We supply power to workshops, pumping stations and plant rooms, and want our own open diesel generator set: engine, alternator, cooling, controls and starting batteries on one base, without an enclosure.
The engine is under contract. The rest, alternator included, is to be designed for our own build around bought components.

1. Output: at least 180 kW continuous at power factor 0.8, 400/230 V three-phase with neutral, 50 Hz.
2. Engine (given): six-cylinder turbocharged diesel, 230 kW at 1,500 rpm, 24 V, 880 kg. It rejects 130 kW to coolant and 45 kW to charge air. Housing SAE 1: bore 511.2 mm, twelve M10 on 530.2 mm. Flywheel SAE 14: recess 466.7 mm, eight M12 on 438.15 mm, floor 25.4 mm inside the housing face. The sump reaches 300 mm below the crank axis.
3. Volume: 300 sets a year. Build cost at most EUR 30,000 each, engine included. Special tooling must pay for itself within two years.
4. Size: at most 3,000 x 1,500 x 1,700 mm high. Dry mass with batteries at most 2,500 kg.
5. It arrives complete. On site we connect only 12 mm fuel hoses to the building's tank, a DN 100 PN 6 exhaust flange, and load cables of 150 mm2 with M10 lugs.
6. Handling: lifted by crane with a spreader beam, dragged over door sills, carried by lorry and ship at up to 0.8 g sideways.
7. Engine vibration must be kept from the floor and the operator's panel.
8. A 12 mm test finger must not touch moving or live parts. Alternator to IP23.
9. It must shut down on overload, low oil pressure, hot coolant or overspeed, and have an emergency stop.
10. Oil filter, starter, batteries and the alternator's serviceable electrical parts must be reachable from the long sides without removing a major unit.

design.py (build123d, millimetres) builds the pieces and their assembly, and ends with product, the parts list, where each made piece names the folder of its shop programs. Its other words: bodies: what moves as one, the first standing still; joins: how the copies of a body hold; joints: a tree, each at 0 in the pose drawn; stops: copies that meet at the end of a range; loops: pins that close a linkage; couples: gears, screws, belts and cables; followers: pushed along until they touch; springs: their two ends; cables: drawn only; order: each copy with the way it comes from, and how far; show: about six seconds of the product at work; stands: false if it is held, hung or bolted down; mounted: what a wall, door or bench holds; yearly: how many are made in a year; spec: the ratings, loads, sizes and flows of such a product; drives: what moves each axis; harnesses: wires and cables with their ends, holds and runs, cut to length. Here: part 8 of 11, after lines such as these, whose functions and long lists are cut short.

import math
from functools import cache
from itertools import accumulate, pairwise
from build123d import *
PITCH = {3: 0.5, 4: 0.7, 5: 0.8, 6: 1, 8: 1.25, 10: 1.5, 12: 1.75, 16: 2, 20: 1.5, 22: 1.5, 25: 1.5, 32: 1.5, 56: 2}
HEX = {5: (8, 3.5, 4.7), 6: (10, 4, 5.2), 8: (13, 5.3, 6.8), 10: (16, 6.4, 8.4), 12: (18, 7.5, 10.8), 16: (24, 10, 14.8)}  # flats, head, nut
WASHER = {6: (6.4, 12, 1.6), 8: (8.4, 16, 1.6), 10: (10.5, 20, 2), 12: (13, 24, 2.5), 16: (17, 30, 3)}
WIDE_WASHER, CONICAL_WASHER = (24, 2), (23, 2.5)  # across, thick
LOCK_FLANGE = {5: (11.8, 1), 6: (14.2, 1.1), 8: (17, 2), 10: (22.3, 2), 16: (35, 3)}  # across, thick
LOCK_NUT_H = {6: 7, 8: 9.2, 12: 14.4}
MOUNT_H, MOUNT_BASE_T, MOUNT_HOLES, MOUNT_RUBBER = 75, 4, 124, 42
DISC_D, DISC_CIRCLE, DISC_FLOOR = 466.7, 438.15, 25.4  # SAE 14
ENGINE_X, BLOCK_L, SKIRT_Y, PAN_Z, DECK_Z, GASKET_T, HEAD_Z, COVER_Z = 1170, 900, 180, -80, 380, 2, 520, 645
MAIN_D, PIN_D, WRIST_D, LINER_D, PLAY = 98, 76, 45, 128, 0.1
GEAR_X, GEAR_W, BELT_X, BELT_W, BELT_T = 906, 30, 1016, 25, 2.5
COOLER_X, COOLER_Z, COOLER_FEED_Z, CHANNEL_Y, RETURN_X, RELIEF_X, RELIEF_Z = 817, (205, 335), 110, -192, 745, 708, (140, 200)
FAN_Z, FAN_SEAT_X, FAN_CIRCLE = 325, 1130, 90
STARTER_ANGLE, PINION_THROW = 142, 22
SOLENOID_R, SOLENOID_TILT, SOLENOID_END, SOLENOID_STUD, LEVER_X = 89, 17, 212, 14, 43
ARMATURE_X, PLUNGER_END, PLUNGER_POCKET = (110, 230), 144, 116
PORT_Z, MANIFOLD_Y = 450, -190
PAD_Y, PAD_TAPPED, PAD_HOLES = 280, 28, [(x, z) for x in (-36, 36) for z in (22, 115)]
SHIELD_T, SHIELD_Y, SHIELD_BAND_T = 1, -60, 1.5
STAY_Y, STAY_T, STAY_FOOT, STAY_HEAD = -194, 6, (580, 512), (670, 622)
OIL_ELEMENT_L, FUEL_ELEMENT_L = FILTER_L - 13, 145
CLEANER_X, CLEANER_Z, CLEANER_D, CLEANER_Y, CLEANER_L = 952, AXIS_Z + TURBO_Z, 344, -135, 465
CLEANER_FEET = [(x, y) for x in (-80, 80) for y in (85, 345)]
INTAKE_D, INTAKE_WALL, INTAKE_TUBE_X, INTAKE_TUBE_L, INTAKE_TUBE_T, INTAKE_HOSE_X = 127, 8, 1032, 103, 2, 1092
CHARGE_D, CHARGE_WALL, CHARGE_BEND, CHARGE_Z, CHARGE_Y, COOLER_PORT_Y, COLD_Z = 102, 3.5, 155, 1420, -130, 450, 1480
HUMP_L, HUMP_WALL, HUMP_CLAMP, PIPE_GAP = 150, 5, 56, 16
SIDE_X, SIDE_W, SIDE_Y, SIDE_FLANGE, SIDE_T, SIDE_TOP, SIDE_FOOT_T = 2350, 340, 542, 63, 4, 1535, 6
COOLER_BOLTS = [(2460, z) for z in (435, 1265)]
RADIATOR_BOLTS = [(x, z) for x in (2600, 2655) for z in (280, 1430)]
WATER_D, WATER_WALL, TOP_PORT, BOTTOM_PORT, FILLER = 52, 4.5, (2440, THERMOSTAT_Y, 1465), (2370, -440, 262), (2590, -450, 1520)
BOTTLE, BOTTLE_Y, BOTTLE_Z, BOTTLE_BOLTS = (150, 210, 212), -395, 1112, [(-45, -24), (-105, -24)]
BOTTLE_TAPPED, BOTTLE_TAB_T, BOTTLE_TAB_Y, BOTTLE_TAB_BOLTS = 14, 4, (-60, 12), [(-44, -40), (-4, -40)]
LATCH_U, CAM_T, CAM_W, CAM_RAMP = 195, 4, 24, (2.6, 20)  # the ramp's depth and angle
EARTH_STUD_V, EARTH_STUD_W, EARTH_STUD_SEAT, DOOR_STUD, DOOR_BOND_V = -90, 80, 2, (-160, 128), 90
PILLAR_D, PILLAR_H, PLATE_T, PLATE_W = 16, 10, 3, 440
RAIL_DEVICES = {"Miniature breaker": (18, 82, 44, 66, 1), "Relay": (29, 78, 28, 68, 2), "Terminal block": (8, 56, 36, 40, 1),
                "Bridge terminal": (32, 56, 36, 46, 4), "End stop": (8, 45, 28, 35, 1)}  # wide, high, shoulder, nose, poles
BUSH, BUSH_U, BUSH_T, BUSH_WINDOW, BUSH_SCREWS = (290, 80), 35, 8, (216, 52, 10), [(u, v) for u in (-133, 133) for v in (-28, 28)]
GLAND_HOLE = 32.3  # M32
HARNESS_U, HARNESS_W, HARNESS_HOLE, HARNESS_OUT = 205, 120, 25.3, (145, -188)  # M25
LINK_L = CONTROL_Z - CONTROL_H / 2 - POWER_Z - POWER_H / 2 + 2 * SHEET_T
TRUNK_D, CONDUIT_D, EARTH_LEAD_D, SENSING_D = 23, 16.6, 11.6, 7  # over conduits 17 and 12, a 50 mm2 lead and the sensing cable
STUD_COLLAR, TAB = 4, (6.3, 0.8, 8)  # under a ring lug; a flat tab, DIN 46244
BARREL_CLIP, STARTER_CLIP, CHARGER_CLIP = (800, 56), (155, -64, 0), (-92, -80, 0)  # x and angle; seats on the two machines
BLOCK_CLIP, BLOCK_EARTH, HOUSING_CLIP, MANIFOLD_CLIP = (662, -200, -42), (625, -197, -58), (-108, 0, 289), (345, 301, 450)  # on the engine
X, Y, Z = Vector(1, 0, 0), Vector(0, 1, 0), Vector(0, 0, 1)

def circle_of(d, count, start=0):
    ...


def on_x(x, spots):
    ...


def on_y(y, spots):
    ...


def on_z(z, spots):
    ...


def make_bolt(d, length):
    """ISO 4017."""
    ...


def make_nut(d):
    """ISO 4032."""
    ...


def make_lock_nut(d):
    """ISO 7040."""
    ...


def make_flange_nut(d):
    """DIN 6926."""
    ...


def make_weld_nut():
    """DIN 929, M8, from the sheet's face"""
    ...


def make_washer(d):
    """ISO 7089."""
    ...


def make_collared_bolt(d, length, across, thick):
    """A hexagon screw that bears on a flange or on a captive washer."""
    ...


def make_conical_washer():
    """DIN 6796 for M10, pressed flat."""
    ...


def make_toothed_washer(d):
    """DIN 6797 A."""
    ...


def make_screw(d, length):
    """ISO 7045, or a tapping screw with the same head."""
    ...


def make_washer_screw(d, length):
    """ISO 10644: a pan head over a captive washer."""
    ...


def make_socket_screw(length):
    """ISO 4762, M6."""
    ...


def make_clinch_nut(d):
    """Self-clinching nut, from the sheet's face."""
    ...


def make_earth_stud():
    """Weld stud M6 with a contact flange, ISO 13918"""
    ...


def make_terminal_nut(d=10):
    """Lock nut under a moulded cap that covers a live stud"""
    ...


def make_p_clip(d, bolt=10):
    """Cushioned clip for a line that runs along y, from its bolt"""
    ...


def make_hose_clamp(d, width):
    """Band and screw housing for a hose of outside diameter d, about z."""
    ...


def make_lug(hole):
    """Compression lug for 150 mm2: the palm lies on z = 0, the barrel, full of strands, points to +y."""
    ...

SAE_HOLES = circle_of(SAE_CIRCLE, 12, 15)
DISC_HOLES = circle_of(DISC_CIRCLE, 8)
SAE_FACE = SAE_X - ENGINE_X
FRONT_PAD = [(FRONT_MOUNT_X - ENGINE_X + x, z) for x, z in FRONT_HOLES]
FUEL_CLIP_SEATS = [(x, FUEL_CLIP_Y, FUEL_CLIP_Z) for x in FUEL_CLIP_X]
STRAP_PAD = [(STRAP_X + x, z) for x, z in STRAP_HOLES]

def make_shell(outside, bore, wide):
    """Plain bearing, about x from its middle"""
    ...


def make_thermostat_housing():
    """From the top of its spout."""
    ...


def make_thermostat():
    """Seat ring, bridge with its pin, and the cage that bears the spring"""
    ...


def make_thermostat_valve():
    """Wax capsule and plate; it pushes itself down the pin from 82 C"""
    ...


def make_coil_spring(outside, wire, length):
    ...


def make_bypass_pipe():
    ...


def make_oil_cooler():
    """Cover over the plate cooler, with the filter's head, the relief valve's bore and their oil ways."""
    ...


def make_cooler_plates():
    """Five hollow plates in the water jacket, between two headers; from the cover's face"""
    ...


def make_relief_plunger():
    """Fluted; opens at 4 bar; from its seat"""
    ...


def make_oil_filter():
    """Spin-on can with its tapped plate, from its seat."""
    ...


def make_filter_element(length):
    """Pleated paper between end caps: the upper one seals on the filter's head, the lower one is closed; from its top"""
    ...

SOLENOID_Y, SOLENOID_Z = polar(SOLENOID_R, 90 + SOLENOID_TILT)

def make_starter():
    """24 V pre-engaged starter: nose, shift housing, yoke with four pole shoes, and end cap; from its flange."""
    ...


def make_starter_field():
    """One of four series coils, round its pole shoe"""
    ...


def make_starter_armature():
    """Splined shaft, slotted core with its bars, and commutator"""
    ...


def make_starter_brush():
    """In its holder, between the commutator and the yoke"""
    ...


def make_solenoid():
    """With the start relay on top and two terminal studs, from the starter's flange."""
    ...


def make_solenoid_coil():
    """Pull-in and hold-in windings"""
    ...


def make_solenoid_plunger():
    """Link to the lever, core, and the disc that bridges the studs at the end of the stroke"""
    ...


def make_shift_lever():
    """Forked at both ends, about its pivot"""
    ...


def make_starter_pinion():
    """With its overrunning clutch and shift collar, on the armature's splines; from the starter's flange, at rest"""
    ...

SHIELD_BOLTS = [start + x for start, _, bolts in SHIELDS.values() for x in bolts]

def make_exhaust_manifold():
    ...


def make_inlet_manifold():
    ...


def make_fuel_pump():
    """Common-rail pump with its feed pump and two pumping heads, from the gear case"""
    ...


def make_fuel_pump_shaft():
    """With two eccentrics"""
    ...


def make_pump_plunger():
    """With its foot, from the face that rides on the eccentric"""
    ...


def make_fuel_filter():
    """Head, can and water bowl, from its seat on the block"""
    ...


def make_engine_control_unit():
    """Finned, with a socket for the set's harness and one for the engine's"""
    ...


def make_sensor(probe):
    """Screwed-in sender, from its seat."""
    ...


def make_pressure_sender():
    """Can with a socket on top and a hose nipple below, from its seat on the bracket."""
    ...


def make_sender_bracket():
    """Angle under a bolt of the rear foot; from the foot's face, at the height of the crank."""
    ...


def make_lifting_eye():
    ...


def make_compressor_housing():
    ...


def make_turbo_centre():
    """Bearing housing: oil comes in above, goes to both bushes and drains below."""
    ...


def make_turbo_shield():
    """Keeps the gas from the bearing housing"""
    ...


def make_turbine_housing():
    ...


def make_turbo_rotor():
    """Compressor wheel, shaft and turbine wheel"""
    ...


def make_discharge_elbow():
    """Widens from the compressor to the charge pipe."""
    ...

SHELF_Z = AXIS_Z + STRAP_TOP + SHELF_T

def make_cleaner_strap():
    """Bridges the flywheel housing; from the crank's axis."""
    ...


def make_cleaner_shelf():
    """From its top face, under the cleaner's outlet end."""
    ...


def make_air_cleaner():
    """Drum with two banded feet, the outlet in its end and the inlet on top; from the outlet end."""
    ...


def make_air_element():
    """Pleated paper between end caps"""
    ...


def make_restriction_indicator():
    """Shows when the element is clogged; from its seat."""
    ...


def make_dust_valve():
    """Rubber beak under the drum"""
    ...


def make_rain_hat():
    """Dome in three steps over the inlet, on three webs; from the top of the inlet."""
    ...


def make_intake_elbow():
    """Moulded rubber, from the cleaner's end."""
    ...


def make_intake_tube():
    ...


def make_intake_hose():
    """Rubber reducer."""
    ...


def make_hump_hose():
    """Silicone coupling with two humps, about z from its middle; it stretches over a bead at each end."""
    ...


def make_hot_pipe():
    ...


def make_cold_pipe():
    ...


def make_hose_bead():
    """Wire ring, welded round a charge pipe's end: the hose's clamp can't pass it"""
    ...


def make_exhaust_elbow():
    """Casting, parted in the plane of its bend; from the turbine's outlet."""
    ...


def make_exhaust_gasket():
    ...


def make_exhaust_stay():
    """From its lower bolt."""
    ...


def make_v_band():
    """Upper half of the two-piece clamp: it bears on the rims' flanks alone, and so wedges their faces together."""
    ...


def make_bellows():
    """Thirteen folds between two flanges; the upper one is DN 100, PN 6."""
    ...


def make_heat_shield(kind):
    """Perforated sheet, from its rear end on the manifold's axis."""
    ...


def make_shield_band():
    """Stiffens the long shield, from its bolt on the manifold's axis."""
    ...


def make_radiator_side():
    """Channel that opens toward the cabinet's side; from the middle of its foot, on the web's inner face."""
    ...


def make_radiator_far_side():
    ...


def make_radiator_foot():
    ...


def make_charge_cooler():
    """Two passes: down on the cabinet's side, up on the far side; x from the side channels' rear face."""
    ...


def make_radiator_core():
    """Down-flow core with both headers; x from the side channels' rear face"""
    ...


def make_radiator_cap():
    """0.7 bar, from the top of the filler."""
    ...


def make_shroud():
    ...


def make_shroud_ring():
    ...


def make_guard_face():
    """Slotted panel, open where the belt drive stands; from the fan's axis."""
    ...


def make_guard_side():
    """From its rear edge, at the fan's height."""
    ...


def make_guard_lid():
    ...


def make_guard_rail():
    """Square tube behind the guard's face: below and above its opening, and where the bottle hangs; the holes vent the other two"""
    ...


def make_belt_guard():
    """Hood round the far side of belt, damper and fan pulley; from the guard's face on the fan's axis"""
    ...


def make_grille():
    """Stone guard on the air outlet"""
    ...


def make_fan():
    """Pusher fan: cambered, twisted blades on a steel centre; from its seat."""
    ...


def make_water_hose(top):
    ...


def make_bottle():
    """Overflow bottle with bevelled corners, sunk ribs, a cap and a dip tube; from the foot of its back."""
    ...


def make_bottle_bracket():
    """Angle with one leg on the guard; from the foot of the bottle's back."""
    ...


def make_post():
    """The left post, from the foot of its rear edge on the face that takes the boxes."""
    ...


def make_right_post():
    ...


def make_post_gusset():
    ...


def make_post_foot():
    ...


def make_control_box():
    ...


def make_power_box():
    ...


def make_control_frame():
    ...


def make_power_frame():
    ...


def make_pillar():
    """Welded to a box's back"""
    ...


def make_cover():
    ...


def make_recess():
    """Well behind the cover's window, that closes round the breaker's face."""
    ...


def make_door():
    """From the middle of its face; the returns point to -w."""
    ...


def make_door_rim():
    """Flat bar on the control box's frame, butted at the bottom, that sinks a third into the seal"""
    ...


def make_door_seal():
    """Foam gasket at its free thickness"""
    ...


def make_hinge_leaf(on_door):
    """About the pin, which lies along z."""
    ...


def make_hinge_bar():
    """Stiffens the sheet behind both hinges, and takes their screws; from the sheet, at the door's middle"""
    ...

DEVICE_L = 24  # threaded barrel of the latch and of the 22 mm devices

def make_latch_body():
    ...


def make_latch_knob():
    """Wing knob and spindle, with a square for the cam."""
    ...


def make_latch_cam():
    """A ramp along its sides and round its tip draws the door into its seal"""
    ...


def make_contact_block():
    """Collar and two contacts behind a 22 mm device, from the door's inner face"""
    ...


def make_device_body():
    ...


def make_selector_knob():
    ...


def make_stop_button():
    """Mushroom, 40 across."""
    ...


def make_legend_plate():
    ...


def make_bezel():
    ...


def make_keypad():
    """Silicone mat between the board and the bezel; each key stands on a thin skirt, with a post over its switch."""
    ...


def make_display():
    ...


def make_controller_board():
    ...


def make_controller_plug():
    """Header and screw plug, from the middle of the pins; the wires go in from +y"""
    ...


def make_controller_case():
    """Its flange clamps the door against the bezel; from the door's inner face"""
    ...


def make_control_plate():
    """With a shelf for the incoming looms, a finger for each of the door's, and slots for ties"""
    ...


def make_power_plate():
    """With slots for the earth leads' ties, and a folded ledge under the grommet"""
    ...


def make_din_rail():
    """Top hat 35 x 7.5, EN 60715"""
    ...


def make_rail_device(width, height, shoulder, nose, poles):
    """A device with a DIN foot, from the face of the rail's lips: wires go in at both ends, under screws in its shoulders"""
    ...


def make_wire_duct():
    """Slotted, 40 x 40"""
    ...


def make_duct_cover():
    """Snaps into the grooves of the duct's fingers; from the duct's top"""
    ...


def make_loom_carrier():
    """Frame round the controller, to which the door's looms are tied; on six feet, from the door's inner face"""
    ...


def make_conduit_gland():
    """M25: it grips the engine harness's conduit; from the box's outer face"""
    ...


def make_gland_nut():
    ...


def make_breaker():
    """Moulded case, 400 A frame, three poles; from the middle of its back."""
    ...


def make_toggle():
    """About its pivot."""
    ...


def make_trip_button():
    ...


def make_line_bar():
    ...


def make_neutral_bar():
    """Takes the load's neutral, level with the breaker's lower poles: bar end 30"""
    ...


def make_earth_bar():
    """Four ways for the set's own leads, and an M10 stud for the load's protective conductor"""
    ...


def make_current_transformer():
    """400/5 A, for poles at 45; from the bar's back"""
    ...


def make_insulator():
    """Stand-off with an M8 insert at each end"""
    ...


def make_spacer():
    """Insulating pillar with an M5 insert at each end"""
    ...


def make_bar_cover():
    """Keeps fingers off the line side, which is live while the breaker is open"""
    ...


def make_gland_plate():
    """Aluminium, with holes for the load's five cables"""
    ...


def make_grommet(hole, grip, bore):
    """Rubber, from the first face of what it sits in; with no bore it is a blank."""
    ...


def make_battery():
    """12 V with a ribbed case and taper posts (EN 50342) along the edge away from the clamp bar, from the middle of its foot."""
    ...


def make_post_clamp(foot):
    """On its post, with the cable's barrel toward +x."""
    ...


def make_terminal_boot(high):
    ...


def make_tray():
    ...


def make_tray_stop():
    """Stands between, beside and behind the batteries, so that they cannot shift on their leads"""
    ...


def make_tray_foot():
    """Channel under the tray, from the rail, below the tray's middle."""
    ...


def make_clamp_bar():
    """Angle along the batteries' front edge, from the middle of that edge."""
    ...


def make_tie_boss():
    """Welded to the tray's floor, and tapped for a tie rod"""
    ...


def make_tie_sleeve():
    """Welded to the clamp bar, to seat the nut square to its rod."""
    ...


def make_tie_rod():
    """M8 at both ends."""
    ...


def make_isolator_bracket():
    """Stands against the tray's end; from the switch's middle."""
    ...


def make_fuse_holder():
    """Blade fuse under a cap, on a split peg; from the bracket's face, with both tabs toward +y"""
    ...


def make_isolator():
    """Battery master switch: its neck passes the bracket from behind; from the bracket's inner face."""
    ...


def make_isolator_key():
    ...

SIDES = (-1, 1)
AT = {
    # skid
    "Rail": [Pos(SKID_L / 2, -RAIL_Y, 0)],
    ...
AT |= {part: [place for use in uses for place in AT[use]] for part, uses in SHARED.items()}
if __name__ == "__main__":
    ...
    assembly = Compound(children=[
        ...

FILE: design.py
        *[place * make_thermostat_housing() for place in AT["Thermostat housing"]],  # Thermostat housing
        *[place * make_thermostat() for place in AT["Thermostat"]],  # Thermostat
        *[place * make_thermostat_valve() for place in AT["Thermostat valve"]],  # Thermostat valve
        *[place * make_coil_spring(24, 2, 29.5) for place in AT["Thermostat spring"]],  # Thermostat spring
        *[place * make_bypass_pipe() for place in AT["Bypass pipe"]],  # Bypass pipe
        *[place * make_cooler_plates() for place in AT["Cooler plates"]],  # Cooler plates
        *[place * make_bolt(10, 40) for place in AT["Engine bolt M10x40"]],  # Engine bolt M10x40
        *[place * make_relief_plunger() for place in AT["Relief plunger"]],  # Relief plunger

        *[place * make_coil_spring(12, 1.4, RELIEF_Z[1] - RELIEF_Z[0] - 10) for place in AT["Relief spring"]],  # Relief spring
        *[place * make_oil_cooler() for place in AT["Oil cooler"]],  # Oil cooler
        *[place * make_oil_filter() for place in AT["Oil filter"]],  # Oil filter
        *[place * make_filter_element(OIL_ELEMENT_L) for place in AT["Oil filter element"]],  # Oil filter element
        *[place * make_filter_element(FUEL_ELEMENT_L) for place in AT["Fuel filter element"]],  # Fuel filter element
        *[place * make_fuel_pump() for place in AT["Fuel pump"]],  # Fuel pump
        *[place * make_fuel_pump_shaft() for place in AT["Fuel pump shaft"]],  # Fuel pump shaft
        *[place * make_pump_plunger() for place in AT["Pump plunger"]],  # Pump plunger
        *[place * make_fuel_filter() for place in AT["Fuel filter"]],  # Fuel filter
        *[place * make_engine_control_unit() for place in AT["Engine control unit"]],  # Engine control unit
        *[place * make_starter() for place in AT["Starter motor"]],  # Starter motor
        *[place * make_solenoid() for place in AT["Starter solenoid"]],  # Starter solenoid
        *[place * make_starter_pinion() for place in AT["Starter pinion"]],  # Starter pinion
        *[place * make_starter_armature() for place in AT["Starter armature"]],  # Starter armature
        *[place * make_starter_field() for place in AT["Starter field coil"]],  # Starter field coil
        *[place * make_starter_brush() for place in AT["Starter brush"]],  # Starter brush
        *[place * make_solenoid_coil() for place in AT["Solenoid coil"]],  # Solenoid coil
        *[place * make_solenoid_plunger() for place in AT["Solenoid plunger"]],  # Solenoid plunger
        *[place * make_coil_spring(18, 1.6, PLUNGER_END + PINION_THROW - PLUNGER_POCKET) for place in AT["Plunger spring"]],  # Plunger spring
        *[place * make_shift_lever() for place in AT["Shift lever"]],  # Shift lever
        *[place * make_bolt(12, 35) for place in AT["Engine bolt M12x35"]],  # Engine bolt M12x35
        *[place * make_pressure_sender() for place in AT["Oil pressure sender"]],  # Oil pressure sender
        *[place * make_sender_bracket() for place in AT["Sender bracket"]],  # Sender bracket
        *[place * make_nut(12) for place in AT["Sender nut"]],  # Sender nut
        *[place * make_sensor(18) for place in AT["Coolant sender"]],  # Coolant sender
        *[place * make_sensor(28) for place in AT["Speed pickup"]],  # Speed pickup
        *[place * make_lifting_eye() for place in AT["Lifting eye"]],  # Lifting eye
        *[place * make_p_clip(16) for place in AT["Fuel clip"]],  # Fuel clip
        *[place * make_exhaust_manifold() for place in AT["Exhaust manifold"]],  # Exhaust manifold
        *[place * make_inlet_manifold() for place in AT["Inlet manifold"]],  # Inlet manifold
        *[place * make_compressor_housing() for place in AT["Compressor housing"]],  # Compressor housing
        *[place * make_turbo_centre() for place in AT["Turbo bearing housing"]],  # Turbo bearing housing
        *[place * make_turbine_housing() for place in AT["Turbine housing"]],  # Turbine housing
        *[place * make_turbo_rotor() for place in AT["Turbo rotor"]],  # Turbo rotor
        *[place * make_shell(22, 14 + PLAY / 2, 14) for place in AT["Turbo bush"]],  # Turbo bush
        *[place * make_shell(18, 14 + PLAY / 2, 2) for place in AT["Turbo seal ring"]],  # Turbo seal ring
        *[place * make_turbo_shield() for place in AT["Turbo heat shield"]],  # Turbo heat shield
        *[place * make_discharge_elbow() for place in AT["Discharge elbow"]],  # Discharge elbow
        *[place * make_cleaner_strap() for place in AT["Cleaner strap"]],  # Cleaner strap
        *[place * make_p_clip(CONDUIT_D) for place in AT["Harness clip"]],  # Harness clip
        *[place * make_p_clip(CONDUIT_D, 6) for place in AT["Small clip"]],  # Small clip
        *[place * make_p_clip(TRUNK_D, 6) for place in AT["Trunk clip"]],  # Trunk clip
        *[place * make_terminal_nut() for place in AT["Terminal nut"]],  # Terminal nut
        *[place * make_bolt(10, 25) for place in AT["Bolt M10x25"]],  # Bolt M10x25
        *[place * make_cleaner_shelf() for place in AT["Cleaner shelf"]],  # Cleaner shelf
        *[place * make_air_cleaner() for place in AT["Air cleaner"]],  # Air cleaner
        *[place * make_air_element() for place in AT["Air element"]],  # Air element
        *[place * make_rain_hat() for place in AT["Rain hat"]],  # Rain hat
        *[place * make_restriction_indicator() for place in AT["Restriction indicator"]],  # Restriction indicator
        *[place * make_dust_valve() for place in AT["Dust valve"]],  # Dust valve
        *[place * make_intake_elbow() for place in AT["Intake elbow"]],  # Intake elbow
        *[place * make_intake_tube() for place in AT["Intake tube"]],  # Intake tube
        *[place * make_intake_hose() for place in AT["Intake hose"]],  # Intake hose
        *[place * make_hose_clamp(INTAKE_D + 2 * INTAKE_WALL, 14) for place in AT["Intake clamp"]],  # Intake clamp
        *[place * make_hose_clamp(CHARGE_D + 2 * INTAKE_WALL, 14) for place in AT["Compressor clamp"]],  # Compressor clamp
        *[place * make_hot_pipe() for place in AT["Hot pipe"]],  # Hot pipe
        *[place * make_cold_pipe() for place in AT["Cold pipe"]],  # Cold pipe
        *[place * make_hump_hose() for place in AT["Hump hose"]],  # Hump hose
        *[place * make_hose_clamp(CHARGE_D + 2 * HUMP_WALL, 20) for place in AT["Charge clamp"]],  # Charge clamp
        *[place * make_hose_bead() for place in AT["Hose bead"]],  # Hose bead
        *[place * make_exhaust_elbow() for place in AT["Exhaust elbow"]],  # Exhaust elbow
        *[place * make_v_band() for place in AT["V band"]],  # V band
        *[place * make_bolt(6, 40) for place in AT["Bolt M6x40"]],  # Bolt M6x40
        *[place * make_nut(6) for place in AT["V band nut"]],  # V band nut
        *[place * make_exhaust_gasket() for place in AT["Exhaust gasket"]],  # Exhaust gasket
        *[place * make_bellows() for place in AT["Bellows"]],  # Bellows
        *[place * make_exhaust_stay() for place in AT["Exhaust stay"]],  # Exhaust stay
        *[place * make_heat_shield("short") for place in AT["Short heat shield"]],  # Short heat shield
        *[place * make_heat_shield("long") for place in AT["Long heat shield"]],  # Long heat shield
        *[place * make_shield_band() for place in AT["Shield band"]],  # Shield band
        *[place * make_collared_bolt(8, 20 - WIDE_WASHER[1], *WIDE_WASHER) for place in AT["Shield bolt"]],  # Shield bolt
        *[place * make_radiator_side() for place in AT["Radiator side"]],  # Radiator side
        *[place * make_radiator_far_side() for place in AT["Radiator far side"]],  # Radiator far side
        *[place * make_radiator_foot() for place in AT["Radiator foot"]],  # Radiator foot
        *[place * make_bolt(12, 35) for place in AT["Radiator foot bolt"]],  # Radiator foot bolt
        *[place * make_lock_nut(12) for place in AT["Radiator foot nut"]],  # Radiator foot nut
        *[place * make_charge_cooler() for place in AT["Charge cooler"]],  # Charge cooler
        *[place * make_radiator_core() for place in AT["Radiator core"]],  # Radiator core
        *[place * make_radiator_cap() for place in AT["Radiator cap"]],  # Radiator cap
        *[place * make_collared_bolt(10, 20, *LOCK_FLANGE[10]) for place in AT["Core bolt"]],  # Core bolt
        *[place * make_shroud() for place in AT["Shroud"]],  # Shroud
        *[place * make_shroud_ring() for place in AT["Shroud ring"]],  # Shroud ring
        *[place * make_guard_face() for place in AT["Guard face"]],  # Guard face
        *[place * make_guard_side() for place in AT["Guard side"]],  # Guard side
        *[place * make_guard_lid() for place in AT["Guard lid"]],  # Guard lid
        *[place * make_guard_rail() for place in AT["Guard rail"]],  # Guard rail
        *[place * make_belt_guard() for place in AT["Belt guard"]],  # Belt guard
        *[place * make_clinch_nut(6) for place in AT["Panel nut"]],  # Panel nut
        *[place * make_collared_bolt(8, 20, *LOCK_FLANGE[8]) for place in AT["Guard bolt"]],  # Guard bolt
        *[place * make_grille() for place in AT["Grille"]],  # Grille
        *[place * make_flange_nut(8) for place in AT["Flange nut M8"]],  # Flange nut M8
        *[place * make_fan() for place in AT["Fan"]],  # Fan
        *[place * make_water_hose(True) for place in AT["Top hose"]],  # Top hose
        *[place * make_water_hose(False) for place in AT["Bottom hose"]],  # Bottom hose
        *[place * make_hose_clamp(WATER_D + 2 * WATER_WALL, 14) for place in AT["Water clamp"]],  # Water clamp
        *[place * make_bottle() for place in AT["Bottle"]],  # Bottle
        *[place * make_bottle_bracket() for place in AT["Bottle bracket"]],  # Bottle bracket
        *[place * make_bolt(6, 16) for place in AT["Bottle bolt"]],  # Bottle bolt
        *[place * make_lock_nut(6) for place in AT["Bottle bracket nut"]],  # Bottle bracket nut
        *[place * make_post() for place in AT["Left post"]],  # Left post
        *[place * make_right_post() for place in AT["Right post"]],  # Right post
        *[place * make_post_gusset() for place in AT["Post gusset"]],  # Post gusset
        *[place * make_post_foot() for place in AT["Post foot"]],  # Post foot
        *[place * make_bolt(8, 30) for place in AT["Post bolt"]],  # Post bolt
        *[place * make_control_box() for place in AT["Control box"]],  # Control box
        *[place * make_control_frame() for place in AT["Control frame"]],  # Control frame
        *[place * make_door_rim() for place in AT["Door rim"]],  # Door rim
        *[place * make_power_box() for place in AT["Breaker box"]],  # Breaker box
        *[place * make_power_frame() for place in AT["Breaker box frame"]],  # Breaker box frame
        *[place * make_pillar() for place in AT["Pillar"]],  # Pillar
        *[place * make_earth_stud() for place in AT["Earth stud"]],  # Earth stud
        *[place * make_toothed_washer(6) for place in AT["Bonding washer"]],  # Bonding washer
        *[place * make_nut(6) for place in AT["Bonding nut"]],  # Bonding nut
        *[place * make_control_plate() for place in AT["Control plate"]],  # Control plate
        *[place * make_power_plate() for place in AT["Breaker plate"]],  # Breaker plate
        *[place * make_cover() for place in AT["Breaker cover"]],  # Breaker cover
        *[place * make_recess() for place in AT["Breaker recess"]],  # Breaker recess
        *[place * make_washer_screw(6, 12) for place in AT["Cover screw"]],  # Cover screw
        *[place * make_door() for place in AT["Door"]],  # Door
        *[place * make_door_seal() for place in AT["Door seal"]],  # Door seal
        *[place * make_hinge_leaf(False) for place in AT["Box hinge leaf"]],  # Box hinge leaf
        *[place * make_hinge_leaf(True) for place in AT["Door hinge leaf"]],  # Door hinge leaf
        *[place * make_hinge_bar() for place in AT["Hinge bar"]],  # Hinge bar
        *[place * make_screw(4, 10) for place in AT["Hinge screw"]],  # Hinge screw
        *[place * make_latch_body() for place in AT["Latch body"]],  # Latch body
        *[place * make_latch_knob() for place in AT["Latch knob"]],  # Latch knob
        *[place * make_latch_cam() for place in AT["Latch cam"]],  # Latch cam
        *[place * make_collared_bolt(5, 10, *LOCK_FLANGE[5]) for place in AT["Cam screw"]],  # Cam screw
        *[place * make_legend_plate() for place in AT["Legend plate"]],  # Legend plate
        *[place * make_device_body() for place in AT["Selector body"]],  # Selector body
        *[place * make_selector_knob() for place in AT["Selector knob"]],  # Selector knob
        *[place * make_device_body() for place in AT["Stop button body"]],  # Stop button body
        *[place * make_stop_button() for place in AT["Stop button"]],  # Stop button
        *[place * make_contact_block() for place in AT["Contact block"]],  # Contact block
        *[place * make_bezel() for place in AT["Controller bezel"]],  # Controller bezel
        *[place * make_keypad() for place in AT["Keypad"]],  # Keypad
        *[place * make_display() for place in AT["Display"]],  # Display
        *[place * make_controller_board() for place in AT["Controller board"]],  # Controller board
        *[place * make_controller_plug() for place in AT["Controller plug"]],  # Controller plug
        *[place * make_screw(2.9, 9.5) for place in AT["Board screw"]],  # Board screw
        *[place * make_controller_case() for place in AT["Controller case"]],  # Controller case
        *[place * make_screw(2.9, 13) for place in AT["Case screw"]],  # Case screw
        *[place * make_din_rail() for place in AT["DIN rail"]],  # DIN rail
        *[place * make_rail_device(*RAIL_DEVICES["Miniature breaker"]) for place in AT["Miniature breaker"]],  # Miniature breaker
        *[place * make_rail_device(*RAIL_DEVICES["Relay"]) for place in AT["Relay"]],  # Relay
        *[place * make_rail_device(*RAIL_DEVICES["Terminal block"]) for place in AT["Terminal block"]],  # Terminal block
        *[place * make_rail_device(*RAIL_DEVICES["Bridge terminal"]) for place in AT["Bridge terminal"]],  # Bridge terminal
        *[place * make_rail_device(*RAIL_DEVICES["End stop"]) for place in AT["End stop"]],  # End stop
        *[place * make_wire_duct() for place in AT["Wire duct"]],  # Wire duct
        *[place * make_duct_cover() for place in AT["Duct cover"]],  # Duct cover
        *[place * make_loom_carrier() for place in AT["Loom carrier"]],  # Loom carrier
        *[place * make_breaker() for place in AT["Breaker"]],  # Breaker
        *[place * make_toggle() for place in AT["Breaker toggle"]],  # Breaker toggle
        *[place * make_trip_button() for place in AT["Trip button"]],  # Trip button
        *[place * make_socket_screw(90) for place in AT["Breaker screw"]],  # Breaker screw
        *[place * make_line_bar() for place in AT["Line bar"]],  # Line bar
        *[place * make_conical_washer() for place in AT["Pole washer"]],  # Pole washer
        *[place * make_bolt(10, 25) for place in AT["Pole bolt"]],  # Pole bolt
        *[place * make_bolt(10, 20) for place in AT["Load bolt"]],  # Load bolt
        *[place * make_current_transformer() for place in AT["Current transformer"]],  # Current transformer
        *[place * make_screw(4, 30) for place in AT["Transformer screw"]],  # Transformer screw
        *[place * make_neutral_bar() for place in AT["Neutral bar"]],  # Neutral bar
        *[place * make_insulator() for place in AT["Insulator"]],  # Insulator
        *[place * make_bolt(8, 12) for place in AT["Insulator bolt"]],  # Insulator bolt
        *[place * make_collared_bolt(8, 16, *LOCK_FLANGE[8]) for place in AT["Neutral bolt"]],  # Neutral bolt
        *[place * make_collared_bolt(8, 12, *LOCK_FLANGE[8]) for place in AT["Bearer earth bolt"]],  # Bearer earth bolt
        *[place * make_lug(10.5) for place in AT["Bar lug"]],  # Bar lug
        *[place * make_nut(10) for place in AT["Lug nut"]],  # Lug nut
        *[place * make_earth_bar() for place in AT["Earth bar"]],  # Earth bar
        *[place * make_bolt(10, 40) for place in AT["Load earth stud"]],  # Load earth stud
        *[place * make_nut(10) for place in AT["Load earth nut"]],  # Load earth nut
        *[place * make_bolt(6, 20) for place in AT["Earth bar bolt"]],  # Earth bar bolt
        *[place * make_spacer() for place in AT["Cover spacer"]],  # Cover spacer
        *[place * make_bar_cover() for place in AT["Bar cover"]],  # Bar cover
        *[place * make_screw(5, 12) for place in AT["Spacer screw"]],  # Spacer screw
        *[place * make_gland_plate() for place in AT["Gland plate"]],  # Gland plate
        *[place * make_grommet(GLAND_HOLE, PLATE_T, 0) for place in AT["Gland blank"]],  # Gland blank
        *[place * make_grommet(HARNESS_HOLE, LINK_L, 18) for place in AT["Link grommet"]],  # Link grommet
        *[place * make_conduit_gland() for place in AT["Conduit gland"]],  # Conduit gland
        *[place * make_gland_nut() for place in AT["Gland nut"]],  # Gland nut
        *[place * make_tray() for place in AT["Battery tray"]],  # Battery tray
        *[place * make_tray_stop() for place in AT["Tray stop"]],  # Tray stop
        *[place * make_tie_boss() for place in AT["Tie boss"]],  # Tie boss
        *[place * make_tray_foot() for place in AT["Tray foot"]],  # Tray foot
        *[place * make_collared_bolt(8, 16, *LOCK_FLANGE[8]) for place in AT["Tray bolt"]],  # Tray bolt
        *[place * make_weld_nut() for place in AT["Tray nut"]],  # Tray nut
        *[place * make_battery() for place in AT["Battery"]],  # Battery
        *[place * make_clamp_bar() for place in AT["Clamp bar"]],  # Clamp bar
        *[place * make_tie_sleeve() for place in AT["Tie sleeve"]],  # Tie sleeve
        *[place * make_tie_rod() for place in AT["Tie rod"]],  # Tie rod
        *[place * make_washer(8) for place in AT["Tie washer"]],  # Tie washer
        *[place * make_lock_nut(8) for place in AT["Tie nut"]],  # Tie nut
        *[place * make_post_clamp(19.5) for place in AT["Positive clamp"]],  # Positive clamp
        *[place * make_terminal_boot(40) for place in AT["Red boot"]],  # Red boot
        *[place * make_post_clamp(17.9) for place in AT["Negative clamp"]],  # Negative clamp
        *[place * make_terminal_boot(30) for place in AT["Black boot"]],  # Black boot
        *[place * make_isolator_bracket() for place in AT["Isolator bracket"]],  # Isolator bracket
        *[place * make_fuse_holder() for place in AT["Feed fuse"]],  # Feed fuse
        *[place * make_isolator() for place in AT["Isolator"]],  # Isolator
        *[place * make_isolator_key() for place in AT["Isolator key"]],  # Isolator key
    ])

# ---------------------------------------------------------------- the product
S235, DC01, GALVANISED, S304, IRON = "mild steel S235", "steel DC01", "galvanised steel DX51D", "stainless steel 304", "cast iron"
LAMINATION, WINDING, COPPER, GPO, G10, GRP = "electrical steel M400-50A", "copper winding", "copper ETP", "GPO-3 laminate", "G10 laminate", "pultruded GRP"
BLACK, GREY, CAST, ZINC, STAINLESS = "#17181a paint", "#565a63 paint", "#48494c paint", "zinc steel", "stainless steel"
RED_BOARD, YELLOW_BOARD, PAPER = "#9c2f26 plastic", "#b9b36a plastic", "#e8dfc2 plastic"
ENGINE_UNIT = "diesel engine, 6 cylinders 8.8 l, turbocharged, 230 kW at 1500 rpm, SAE 1/14, 24 V"
CLEANER_UNIT = "dry air cleaner 20 m3/min with element and rain hat"
MOUNT_UNIT = "bell anti-vibration mount M16, 400 kg"
RADIATOR_UNIT = "radiator core 1060 x 990 x 135, 130 kW, with 0.7 bar cap"
BREAKER_UNIT = "moulded-case circuit breaker 3 poles 400 A 400 V 36 kA"
HINGE_UNIT = "cabinet hinge 42 mm"
LATCH_UNIT = "quarter-turn wing latch 22 mm"
SELECTOR_UNIT = "selector switch 22 mm, two positions, 24 V"
STOP_UNIT = "emergency stop switch 22 mm, latching, twist release, 24 V"
ISOLATOR_UNIT = "battery master switch 24 V 300 A"


def thread(male, d, start, way, length):
    return {"male": male, "d": d, "pitch": PITCH[d], "from": list(Vector(start)), "to": list(Vector(start) + way * length)}


def tapped(d, places, way, depth):
    return [thread(False, d, p, way, depth) for p in places]


def stud(d, start, way, length):
    return [thread(True, d, start, way, length)]


def made(material, finish, **more):
    return {"material": material, "finish": finish, **more}


def bought(name, finish, grams, threads=(), material="steel"):
    return {"bought": name, "finish": finish, "material": material, "grams": grams, **({"threads": threads} if threads else {})}


def engine(material, kg, finish=BLACK, threads=()):
    return bought(ENGINE_UNIT, finish, round(kg * 1000), threads, material)


def hose(name, grams, finish="black rubber", material="rubber EPDM"):
    return bought(name, finish, grams, material=material)


def lock_screw(d, length, grams):
    return bought(f"serrated flange lock screw M{d}x{length}, DIN 6921", ZINC, grams, stud(d, (0, 0, 0), -Z, length))


def metal_lock_nut(d, grams):
    """Where it is too hot for nylon."""
    return bought(f"all-metal lock nut M{d}, ISO 7719", ZINC, grams, tapped(d, [(0, 0, 0)], Z, HEX[d][2]))


def core_threads(bolts):
    return [t for s in SIDES for t in tapped(10, [(x - SIDE_X, s * SIDE_Y, z) for x, z in bolts], Y * -s, 18)]


PIECES = {
    "Rail": made(S235, BLACK),
    "Far rail": made(S235, BLACK),
    "Rail cap": made(S235, BLACK),
    "Far rail cap": made(S235, BLACK),
    "End plate": made(S235, BLACK),
    "End member": made(S235, BLACK),
    "Gusset": made(S235, BLACK),
    "Lifting gusset": made(S235, BLACK),
    "Alternator bearer": made(S235, BLACK),
    "Engine bearer": made(S235, BLACK),
    "Earth boss": made(S235, BLACK),
    "Earth washer": bought("toothed lock washer DIN 6797 A for M10", ZINC, 1.2),
    "Earth bolt": {"bought": "ISO4017 M10x16"},
    "Fuel union": bought("bulkhead hose union M22 x 1.5, 12 mm", "brass", 95, stud(22, (0, 0, 0), -Z, 18), "brass"),
    "Lock nut M22": bought("lock nut M22 x 1.5", ZINC, 10, tapped(22, [(0, 0, 0)], Z, 5)),
    "Mount": bought(MOUNT_UNIT, "black rubber", 550),
    "Mount bell": bought(MOUNT_UNIT, ZINC, 750, tapped(16, [(0, 0, MOUNT_H)], -Z, 30)),
    "Bolt M10x16": {"bought": "ISO4017 M10x16"},
    "Foot bolt": lock_screw(16, 35, 105),
    "Rear foot": made(S235, BLACK),
    "Flange screw M16x45": lock_screw(16, 45, 120),
    "Front foot": made(S235, BLACK),
    "Foot sole": made(S235, BLACK),
    "Front foot bolt": {"bought": "ISO4017 M12x40"},
    "Barrel": made(S235, BLACK),
    "Barrel ring": made(S235, BLACK),
    "Landing bar": made(S235, BLACK),
    "Saddle": made(S235, BLACK),
    "Sole": made(S235, BLACK),
    "Stator core": made(LAMINATION, "steel"),
    "Stator pin": {"bought": "ISO2338 12x60"},
    "Stator winding": made(WINDING, "copper"),
    "Slot liner": made("aramid paper", PAPER),
    "Slot wedge": made(GRP, YELLOW_BOARD),
    "Rear bracket": made("cast iron", BLACK),
    "Bracket bolt": {"bought": "ISO4017 M10x45"},
    "Rear cap": made(S235, BLACK),
    "Bolt M6x12": {"bought": "ISO4017 M6x12"},
    "Lifting lug": made(S235, BLACK),
    "Lifting lug bolt": {"bought": "ISO4017 M16x30", "finish": "blackened steel"},
    "Barrel lug": made(S235, BLACK),
    "Inlet screen": made(DC01, BLACK),
    "Access cover": made(DC01, BLACK),
    "Exciter stator": made(LAMINATION, "steel"),
    "Exciter coil": made(WINDING, "copper"),
    "Bearing outer ring": {"bought": "BEARING 6310"},
    "Bearing inner ring": {"bought": "BEARING 6310"},
    "Bearing O-ring": {"bought": "ORING 109x3"},
    "Wave spring": bought("wave spring 109 x 98 x 0.8, 6 waves, 3.3 free, for a 6310 bearing, 400 N", "blackened steel", 11, material="spring steel") | {"flexible": True},
    "Adaptor": made("cast iron", BLACK),
    "Baffle": made(DC01, BLACK),
    "Adaptor bolt": {"bought": "ISO4017 M10x35"},
    "Screen": made(DC01, BLACK),
    "Screw M6x12": {"bought": "ISO7045 M6x12"},
    "Shaft": made("steel C45", "steel"),
    "Core key": bought("parallel key DIN 6885 A 28 x 16 x 200", "steel", 680),
    "Fan key": bought("parallel key DIN 6885 A 25 x 14 x 45", "steel", 110),
    "Hub key": bought("parallel key DIN 6885 A 22 x 14 x 56", "steel", 125),
    "Rotor core": made(LAMINATION, "steel"),
    "Damper plate": made(COPPER, "copper"),
    "Damper bar": made(COPPER, "copper"),
    "Field coil": made(WINDING, "copper"),
    "Pole wrap": made("insulation winding", PAPER),
    "Root collar": made("aramid paper", PAPER),
    "Shoe collar": made("aramid paper", PAPER),
    "Coil support": made(GRP, YELLOW_BOARD),
    "Pole wedge": made(GRP, YELLOW_BOARD),
    "Exciter core": made(LAMINATION, "steel"),
    "Exciter winding": made(WINDING, "copper"),
    "Rectifier hub": made(G10, YELLOW_BOARD),
    "Rectifier circlip": bought("circlip DIN 471, 80 x 2.5", "blackened steel", 37, material="spring steel") | {"flexible": True},
    "Diode plate": made("aluminium 5052-H32", "aluminium"),
    "Diode": bought("stud diode 70 A 1200 V, M6, cathode at the stud (70HF120M)", "steel", 17, stud(6, (0, 0, 0), -Z, 11)),
    "Reverse diode": bought("stud diode 70 A 1200 V, M6, anode at the stud (70HFR120M)", "steel", 17, stud(6, (0, 0, 0), -Z, 11)),
    "Diode plate screw": lock_screw(6, 20, 7),
    "Varistor": bought("surge varistor 32 mm, 420 V, with two leads", "#2f5fa8 plastic", 35, material="epoxy"),
    "Varistor screw": {"bought": "ISO4017 M6x25"},
    "Alternator fan": made("aluminium A356", "aluminium"),
    "Drive hub": made("steel C45", "steel"),
    "Drive disc": made("spring steel", "steel"),
    "Hub washer": {"bought": "ISO7089 M16"},
    "Hub bolt": {"bought": "ISO4017 M16x30"},
    "Washer M12": {"bought": "ISO7089 M12"},
    "Disc bolt": {"bought": "ISO4017 M12x30"},
    "Terminal box rear": made(DC01, BLACK),
    "Terminal box front": made(DC01, BLACK),
    "Terminal box side": made(DC01, BLACK),
    "Terminal box far side": made(DC01, BLACK),
    "Terminal box lid": made(DC01, BLACK),
    "Screw M5x10": {"bought": "ISO7045 M5x10"},
    "Stud bearer": made(S235, BLACK),
    "Stud board": made(GPO, RED_BOARD),
    "Bolt M8x20": {"bought": "ISO4017 M8x20"},
    "Stud washer": {"bought": "ISO7089 M12"},
    "Terminal stud": {"bought": "ISO4017 M12x50"},
    "Stud nut": metal_lock_nut(12, 16),
    "Stud lug": bought("compression lug 150 mm2 M12", "tin", 70, material="copper"),
    "Regulator standoff": {"bought": "STANDOFF M4x12"},
    "Regulator board": made("FR4", "green plastic"),
    "Regulator terminal": bought("board terminal, 2 poles at 7.5 mm, 400 V 16 A", "#3f9a52 plastic", 4, material="PA6"),
    "Regulator screw": {"bought": "ISO7045 M4x8"},
    "Regulator transformer": bought("toroidal transformer 230/90 V 250 VA, potted, with four leads", "black plastic", 2400, tapped(8, [(0, 0, 0)], Z, 20), "epoxy"),
    "Bolt M8x16": {"bought": "ISO4017 M8x16"},
    "Cable bush": made(GPO, "black plastic"),
    "Cable gland": bought("cable gland M32 x 1.5, 11 to 21 mm", "black plastic", 32, stud(32, (0, 0, 0), -Z, BUSH_T), "PA6"),
    "Small gland": bought("cable gland M20 x 1.5, 7 to 13 mm", "black plastic", 12, stud(20, (0, 0, 0), -Z, BUSH_T), "PA6"),
    "Window edging": bought("silicone edge trim for 6 mm plate, 455 long", "black rubber", 15, material="silicone"),
    "Fuse block": bought("fuse block 500 V with three ceramic fuses 6.3 x 32, 6.3 A slow, a neutral link and spring terminals", "black plastic", 110, material="PBT-GF30"),
    "Gaiter": bought("rectangular rubber bellows 216 x 52 x 177 with flanges", "black rubber", 700, material="rubber EPDM"),
    "Bush screw": {"bought": "ISO4017 M5x20"},
    "Clinch nut": {"bought": "CLINCH M5"},
    "Engine block": engine(IRON, 255, threads=[t for s in SIDES for t in tapped(12, on_y(s * SKIRT_Y, FRONT_PAD), Y * -s, 21)] + tapped(10, FUEL_CLIP_SEATS, -Y, 18) + tapped(10, [BLOCK_CLIP, BLOCK_EARTH], Y, 15)),
    "Main cap": engine(IRON, 1.4, "steel"),
    "Main shell": engine("bronze", 0.17, "bronze"),
    "Thrust shell": engine("bronze", 0.35, "bronze"),
    "Main bolt": engine("steel", 0.198, "blackened steel"),
    "Liner": engine(IRON, 4.4, "steel"),
    "Liner seal": engine("rubber", 0.004, "black rubber"),
    "Crankshaft": engine("steel", 85, "steel"),
    "Connecting rod": engine("steel", 2.6, "steel"),
    "Rod cap": engine("steel", 1, "steel"),
    "Rod bolt": engine("steel", 0.07, "blackened steel"),
    "Rod shell": engine("bronze", 0.17, "bronze"),
    "Rod bush": engine("bronze", 0.1, "bronze"),
    "Piston": engine("aluminium", 1.5, "aluminium"),
    "Piston pin": engine("steel", 0.85, "steel"),
    "Piston circlip": engine("spring steel", 0.007, "blackened steel"),
    "Piston ring": engine(IRON, 0.035, "blackened steel"),
    "Camshaft": engine("steel", 12, "steel"),
    "Crank gear": engine("steel", 2.6, "steel"),
    "Crank key": engine("steel", 0.05, "steel"),
    "Cam gear": engine("steel", 10, "steel"),
    "Pump gear": engine("steel", 3.3, "steel"),
    "Gear key": engine("steel", 0.012, "steel"),
    "Oil drive gear": engine("steel", 1.4, "steel"),
    "Oil drive key": engine("steel", 0.004, "steel"),
    "Oil pump gear": engine("steel", 0.27, "steel"),
    "Oil pump idler": engine("steel", 0.17, "steel"),
    "Suction pipe": engine("steel", 0.5, "steel"),
    "Tappet": engine("steel", 0.17, "steel"),
    "Pushrod": engine("steel", 0.21, "steel"),
    "Rocker": engine("steel", 0.4, "steel"),
    "Rocker shaft": engine("steel", 8, "steel"),
    "Valve": engine("steel", 0.17, "steel"),
    "Spring retainer": engine("steel", 0.035, "steel"),
    "Valve collets": engine("steel", 0.006, "blackened steel"),
    "Valve guide": engine("bronze", 0.06, "bronze"),
    "Valve spring": engine("spring steel", 0.06, "blackened steel"),
    "Pressed valve spring": engine("spring steel", 0.06, "blackened steel"),
    "Head gasket": engine("steel", 2, "blackened steel"),
    "Cylinder head": engine(IRON, 95),

    "Injector": engine("steel", 0.4, "steel"),
    "Injector clamp": engine("steel", 0.09, "steel"),
    "Injector bolt": engine("steel", 0.022, "blackened steel"),
    "Head bolt": engine("steel", 0.356, "blackened steel"),
    "Cover gasket": engine("rubber", 0.05, "black rubber"),
    "Engine bolt M8x25": engine("steel", 0.016, ZINC),
    "Filler cap": engine("PA6", 0.05, "black plastic"),
    "Sump gasket": engine("rubber", 0.1, "black rubber"),
    "Engine bolt M8x20": engine("steel", 0.014),
    "Drain plug": engine("steel", 0.059, ZINC),
    "Dipstick": engine("steel", 0.08, "#e0b020 plastic"),
    "Crank bolt": engine("steel", 0.151, "blackened steel"),
    "Gear cover": engine("aluminium", 2),
    "Front seal": engine("rubber", 0.02, "black rubber"),
    "Gear case bolt": engine("steel", 0.03),
    "Pulley plate": engine("steel", 0.29),
    "Engine bolt M10x30": engine("steel", 0.03, "blackened steel"),
    "Fuel rail": engine("steel", 4, "steel"),
    "Valve cover": engine("aluminium", 6),
    "Sump": engine("steel", 17),
    "Oil pump": engine(IRON, 0.5, "steel"),
    "Flywheel housing": engine(IRON, 60, threads=tapped(10, on_x(SAE_FACE, SAE_HOLES), X, 24) + tapped(10, [HOUSING_CLIP], -Z, 15) + [t for s in SIDES for t in tapped(16, on_y(s * PAD_Y, PAD_HOLES), Y * -s, PAD_TAPPED) + tapped(10, on_y(s * PAD_Y, STRAP_PAD), Y * -s, 22)]),
    "Crank seal": engine("rubber", 0.15, "black rubber"),
    "Flywheel": engine(IRON, 72, "steel", tapped(12, on_x(SAE_FACE + DISC_FLOOR, DISC_HOLES), X, 28)),
    "Ring gear": engine("steel", 3.8, "steel"),
    "Gear case": engine("aluminium", 3),
    "Crank pulley": engine(IRON, 19),
    "Belt": engine("rubber", 0.2, "black rubber"),
    "Fan bracket": engine(IRON, 6),
    "Fan hub": engine(IRON, 11, threads=tapped(10, on_x(FAN_SEAT_X - BELT_X, circle_of(FAN_CIRCLE, 6)), -X, 24)),
    "Fan bearing": engine("steel", 0.29, "steel"),
    "Tensioner": engine("aluminium", 0.7),
    "Tensioner arm": engine("steel", 0.25),
    "Tensioner pulley": engine("steel", 0.45, "blackened steel"),
    "Charger": engine("aluminium", 4, "aluminium", tapped(6, [CHARGER_CLIP], Y, 11) + stud(10, (-135 - STUD_COLLAR, -20, 44), -X, 16)),
    "Charger rotor": engine("steel", 3, "blackened steel"),
    "Charger stator": engine("copper", 1.6, "copper"),
    "Water pump": engine(IRON, 5),
    "Water pump rotor": engine("steel", 2.8, "blackened steel"),
    "Pulley shaft bearing": engine("steel", 0.07, "steel"),
    "Water pump seal": engine("carbon", 0.01, "black plastic"),
    "Thermostat housing": engine("aluminium", 1.3),
    "Thermostat": engine("steel", 0.05, STAINLESS),
    "Thermostat valve": engine("brass", 0.04, "brass"),
    "Thermostat spring": engine("spring steel", 0.008, STAINLESS),
    "Bypass pipe": engine("steel", 0.2),
    "Cooler plates": engine("steel", 0.55, STAINLESS),
    "Engine bolt M10x40": engine("steel", 0.036, "#34363a paint"),
    "Relief plunger": engine("steel", 0.015, "steel"),
    "Relief spring": engine("spring steel", 0.005, "blackened steel"),
    "Oil cooler": engine("aluminium", 5.2, "#34363a paint"),
    "Oil filter": engine("steel", 1),
    "Oil filter element": engine("paper", 0.24, "#d9b45a paint"),
    "Fuel filter element": engine("paper", 0.12, "#d9b45a paint"),
    "Fuel pump": engine("steel", 9, "aluminium"),
    "Fuel pump shaft": engine("steel", 0.9, "steel"),
    "Pump plunger": engine("steel", 0.03, "steel"),
    "Fuel filter": engine("steel", 2.2),
    "Engine control unit": engine("aluminium", 1.5, "aluminium"),
    "Starter motor": engine("steel", 12, "#3a3c40 paint", tapped(6, [STARTER_CLIP], Y, 11) + stud(10, (312 + STUD_COLLAR, -20, -20), X, 18)),
    "Starter solenoid": engine("steel", 2, ZINC, [t for s in SIDES for t in stud(10, (SOLENOID_END + STUD_COLLAR, SOLENOID_Y, SOLENOID_Z + s * SOLENOID_STUD), X, 18)]),
    "Starter pinion": engine("steel", 1.1, "steel"),
    "Starter armature": engine("steel", 4.2, "copper"),
    "Starter field coil": engine("copper", 0.2, "copper"),
    "Starter brush": engine("carbon", 0.025, "black plastic"),
    "Solenoid coil": engine("copper", 0.7, "copper"),
    "Solenoid plunger": engine("steel", 0.35, "steel"),
    "Plunger spring": engine("spring steel", 0.008, "blackened steel"),
    "Shift lever": engine("steel", 0.15, "steel"),
    "Engine bolt M12x35": engine("steel", 0.048, ZINC),
    "Oil pressure sender": bought("oil pressure sender 10 bar, 24 V, M12", "brass", 120, stud(12, (0, 0, 0), -Z, 18)),
    "Sender bracket": made(S235, "brass"),
    "Sender nut": {"bought": "ISO4032 M12"},
    "Coolant sender": engine("brass", 0.1, "brass"),
    "Speed pickup": engine("steel", 0.1, ZINC),
    "Lifting eye": engine("steel", 1.1),
    "Fuel clip": bought("cushioned P-clip 16 mm M10", ZINC, 20),
    "Exhaust manifold": engine(IRON, 14, CAST, tapped(8, [(x, MANIFOLD_Y + SHIELD_Y + SHIELD_T, PORT_Z) for x in SHIELD_BOLTS], Y, 18) + tapped(10, on_y(STAY_Y, [STAY_FOOT]), Y, 20)),
    "Inlet manifold": engine("aluminium", 3.5, threads=tapped(10, [MANIFOLD_CLIP], -Y, 15)),
    "Compressor housing": engine("aluminium", 3.2),
    "Turbo bearing housing": engine(IRON, 2.6, CAST),
    "Turbine housing": engine(IRON, 8.4, CAST),
    "Turbo rotor": engine("steel", 0.7, "steel"),
    "Turbo bush": engine("bronze", 0.027, "bronze"),
    "Turbo seal ring": engine("steel", 0.002, "steel"),
    "Turbo heat shield": engine("steel", 0.08, STAINLESS),
    "Discharge elbow": engine("aluminium", 1.2, CAST),
    "Cleaner strap": made(S235, BLACK),
    "Harness clip": bought("cushioned P-clip for conduit 12, M10", "blackened steel", 18),
    "Small clip": bought("cushioned P-clip for conduit 12, M6", "blackened steel", 11),
    "Trunk clip": bought("cushioned P-clip for conduit 17, M6", "blackened steel", 13),
    "Terminal nut": bought("terminal lock nut M10 with insulating cap", "black plastic", 13, tapped(10, [(0, 0, 0)], Z, 18)),
    "Bolt M10x25": {"bought": "ISO4017 M10x25"},
    "Cleaner shelf": made(S235, BLACK),
    "Air cleaner": bought(CLEANER_UNIT, BLACK, 9000, tapped(8, on_z(SHELF_Z - CLEANER_Z, CLEANER_FEET), Z, 18)),
    "Air element": bought(CLEANER_UNIT, "#e6d9a8 plastic", 2800, material="paper"),
    "Rain hat": bought(CLEANER_UNIT, BLACK, 2200),
    "Restriction indicator": bought(CLEANER_UNIT, "black plastic", 40, material="PA6"),
    "Dust valve": bought(CLEANER_UNIT, "black rubber", 30, material="rubber"),
    "Intake elbow": hose("moulded intake elbow 127 mm", 900),
    "Intake tube": made(S235, BLACK),
    "Intake hose": hose("intake reducer hose 127 to 102 mm", 950),
    "Intake clamp": bought("worm-drive hose clamp 130-150", STAINLESS, 70),
    "Compressor clamp": bought("worm-drive hose clamp 100-120", STAINLESS, 60),
    "Hot pipe": made(S304, "chrome"),
    "Cold pipe": made(S304, "chrome"),
    "Hump hose": hose("silicone hump hose 102 mm", 380, "#b5202a rubber", "silicone"),
    "Charge clamp": bought("T-bolt hose clamp 108-116", STAINLESS, 110),
    "Hose bead": made(S304, STAINLESS),
    "Exhaust elbow": made("ductile iron", CAST),
    "V band": bought("half of a two-bolt V-band clamp 124", "blackened steel", 150),
    "Bolt M6x40": {"bought": "ISO4017 M6x40"},
    "V band nut": metal_lock_nut(6, 2.5),
    "Exhaust gasket": bought("exhaust gasket DN100, graphite on a steel core", "blackened steel", 40),
    "Bellows": bought("flanged exhaust bellows DN100 x 215", "#c4c8cc paint", 5200),
    "Exhaust stay": made(S235, BLACK),
    "Short heat shield": made(S304, STAINLESS),
    "Long heat shield": made(S304, STAINLESS),
    "Shield band": made(S304, "#3a3c40 paint"),
    "Shield bolt": bought("hexagon screw M8x20 with a captive large washer, ISO 10644", ZINC, 19, stud(8, (0, 0, 0), -Z, 18)),
    "Radiator side": made(S235, BLACK),
    "Radiator far side": made(S235, BLACK),
    "Radiator foot": made(S235, BLACK),
    "Radiator foot bolt": {"bought": "ISO4017 M12x35"},
    "Radiator foot nut": {"bought": "ISO7040 M12"},
    "Charge cooler": bought("charge-air cooler core 1060 x 935 x 85, 45 kW", "aluminium", 32000, core_threads(COOLER_BOLTS), "aluminium"),
    "Radiator core": bought(RADIATOR_UNIT, BLACK, 52000, core_threads(RADIATOR_BOLTS) + stud(56, (FILLER[0] - SIDE_X, *FILLER[1:]), -Z, 10), "aluminium"),
    "Radiator cap": bought(RADIATOR_UNIT, ZINC, 120, tapped(56, [(0, 0, -8)], Z, 8)),
    "Core bolt": lock_screw(10, 20, 28),
    "Shroud": made(DC01, BLACK),
    "Shroud ring": made(DC01, BLACK),
    "Guard face": made(DC01, BLACK),
    "Guard side": made(DC01, BLACK),
    "Guard lid": made(DC01, BLACK),
    "Guard rail": made(S235, BLACK),
    "Belt guard": made(DC01, BLACK),
    "Panel nut": {"bought": "CLINCH M6"},
    "Guard bolt": lock_screw(8, 20, 16),
    "Grille": made(DC01, BLACK),
    "Flange nut M8": bought("flange lock nut M8, DIN 6926", ZINC, 7, tapped(8, [(0, 0, 0)], Z, LOCK_NUT_H[8])),
    "Fan": bought("pusher fan 900 mm, 12 blades, 8 kW at 1500 rpm", "#b9c2a0 plastic", 6500, material="PA6-GF30"),
    "Top hose": hose("moulded radiator hose 52 mm, top", 680),
    "Bottom hose": hose("moulded radiator hose 52 mm, bottom", 640),
    "Water clamp": bought("worm-drive hose clamp 50-70", STAINLESS, 35),
    "Bottle": bought("coolant overflow bottle 5 l", "#d9d9d2 plastic", 600, tapped(6, on_z(0, BOTTLE_BOLTS), Z, BOTTLE_TAPPED), "HDPE"),
    "Bottle bracket": made(S235, "brass"),
    "Bottle bolt": {"bought": "ISO4017 M6x16"},
    "Bottle bracket nut": {"bought": "ISO7040 M6"},
    "Left post": made(S235, GREY),
    "Right post": made(S235, GREY),
    "Post gusset": made(S235, GREY),
    "Post foot": made(S235, GREY),
    "Post bolt": {"bought": "ISO4017 M8x30"},
    "Control box": made(DC01, GREY),
    "Control frame": made(DC01, GREY),
    "Door rim": made(S235, GREY),
    "Breaker box": made(DC01, GREY),
    "Breaker box frame": made(DC01, GREY),
    "Pillar": made(S235, GREY),
    "Earth stud": bought("earthing weld stud M6 x 12 with contact flange", "copper", 5, stud(6, (0, 0, EARTH_STUD_SEAT), Z, 12)),
    "Bonding washer": bought("toothed lock washer DIN 6797 A for M6", ZINC, 0.3),
    "Bonding nut": {"bought": "ISO4032 M6"},
    "Control plate": made(GALVANISED, ZINC),
    "Breaker plate": made(GALVANISED, ZINC),
    "Breaker cover": made(DC01, GREY),
    "Breaker recess": made(DC01, GREY),
    "Cover screw": bought("pan head screw with captive washer M6x12, ISO 10644", ZINC, 6, stud(6, (0, 0, 0), -Z, 12 - WASHER[6][2])),
    "Door": made(DC01, GREY),
    "Door seal": made("foam", "black rubber"),
    "Box hinge leaf": bought(HINGE_UNIT, "chrome", 22),
    "Door hinge leaf": bought(HINGE_UNIT, "chrome", 16),
    "Hinge bar": made(S235, GREY),
    "Hinge screw": {"bought": "ISO7045 M4x10"},
    "Latch body": bought(LATCH_UNIT, "black plastic", 45, stud(22, (0, 0, 0), -Z, DEVICE_L)),
    "Latch knob": bought(LATCH_UNIT, "black plastic", 40, tapped(5, [(0, 0, -DEVICE_L - CAM_T)], Z, 12)),
    "Latch cam": made(S235, ZINC),
    "Cam screw": lock_screw(5, 10, 3.5),
    "Legend plate": made("aluminium 5052-H32", "aluminium"),
    "Selector body": bought(SELECTOR_UNIT, "chrome", 35, stud(22, (0, 0, 0), -Z, DEVICE_L)),
    "Selector knob": bought(SELECTOR_UNIT, "black plastic", 8, material="PA6"),
    "Stop button body": bought(STOP_UNIT, "chrome", 35, stud(22, (0, 0, 0), -Z, DEVICE_L)),
    "Stop button": bought(STOP_UNIT, "#d8343a plastic", 15, material="PA6"),
    "Contact block": bought("collar with two contact blocks 24 V 10 A", "black plastic", 45, tapped(22, [(0, 0, 0)], Z, 24), "PA6"),
    "Controller bezel": made("PC-ABS V0", "#26282b plastic"),
    "Keypad": made("silicone", "#c9ccd0 rubber"),
    "Display": bought("graphic LCD module 132 x 64, 5 V 0.3 W", "#aebfb2 plastic", 45, material="glass"),
    "Controller board": made("FR4", "green plastic"),
    "Controller plug": bought("pluggable board terminal, 8 poles at 5.08 mm, 320 V 12 A", "#3f9a52 plastic", 18, material="PA6"),
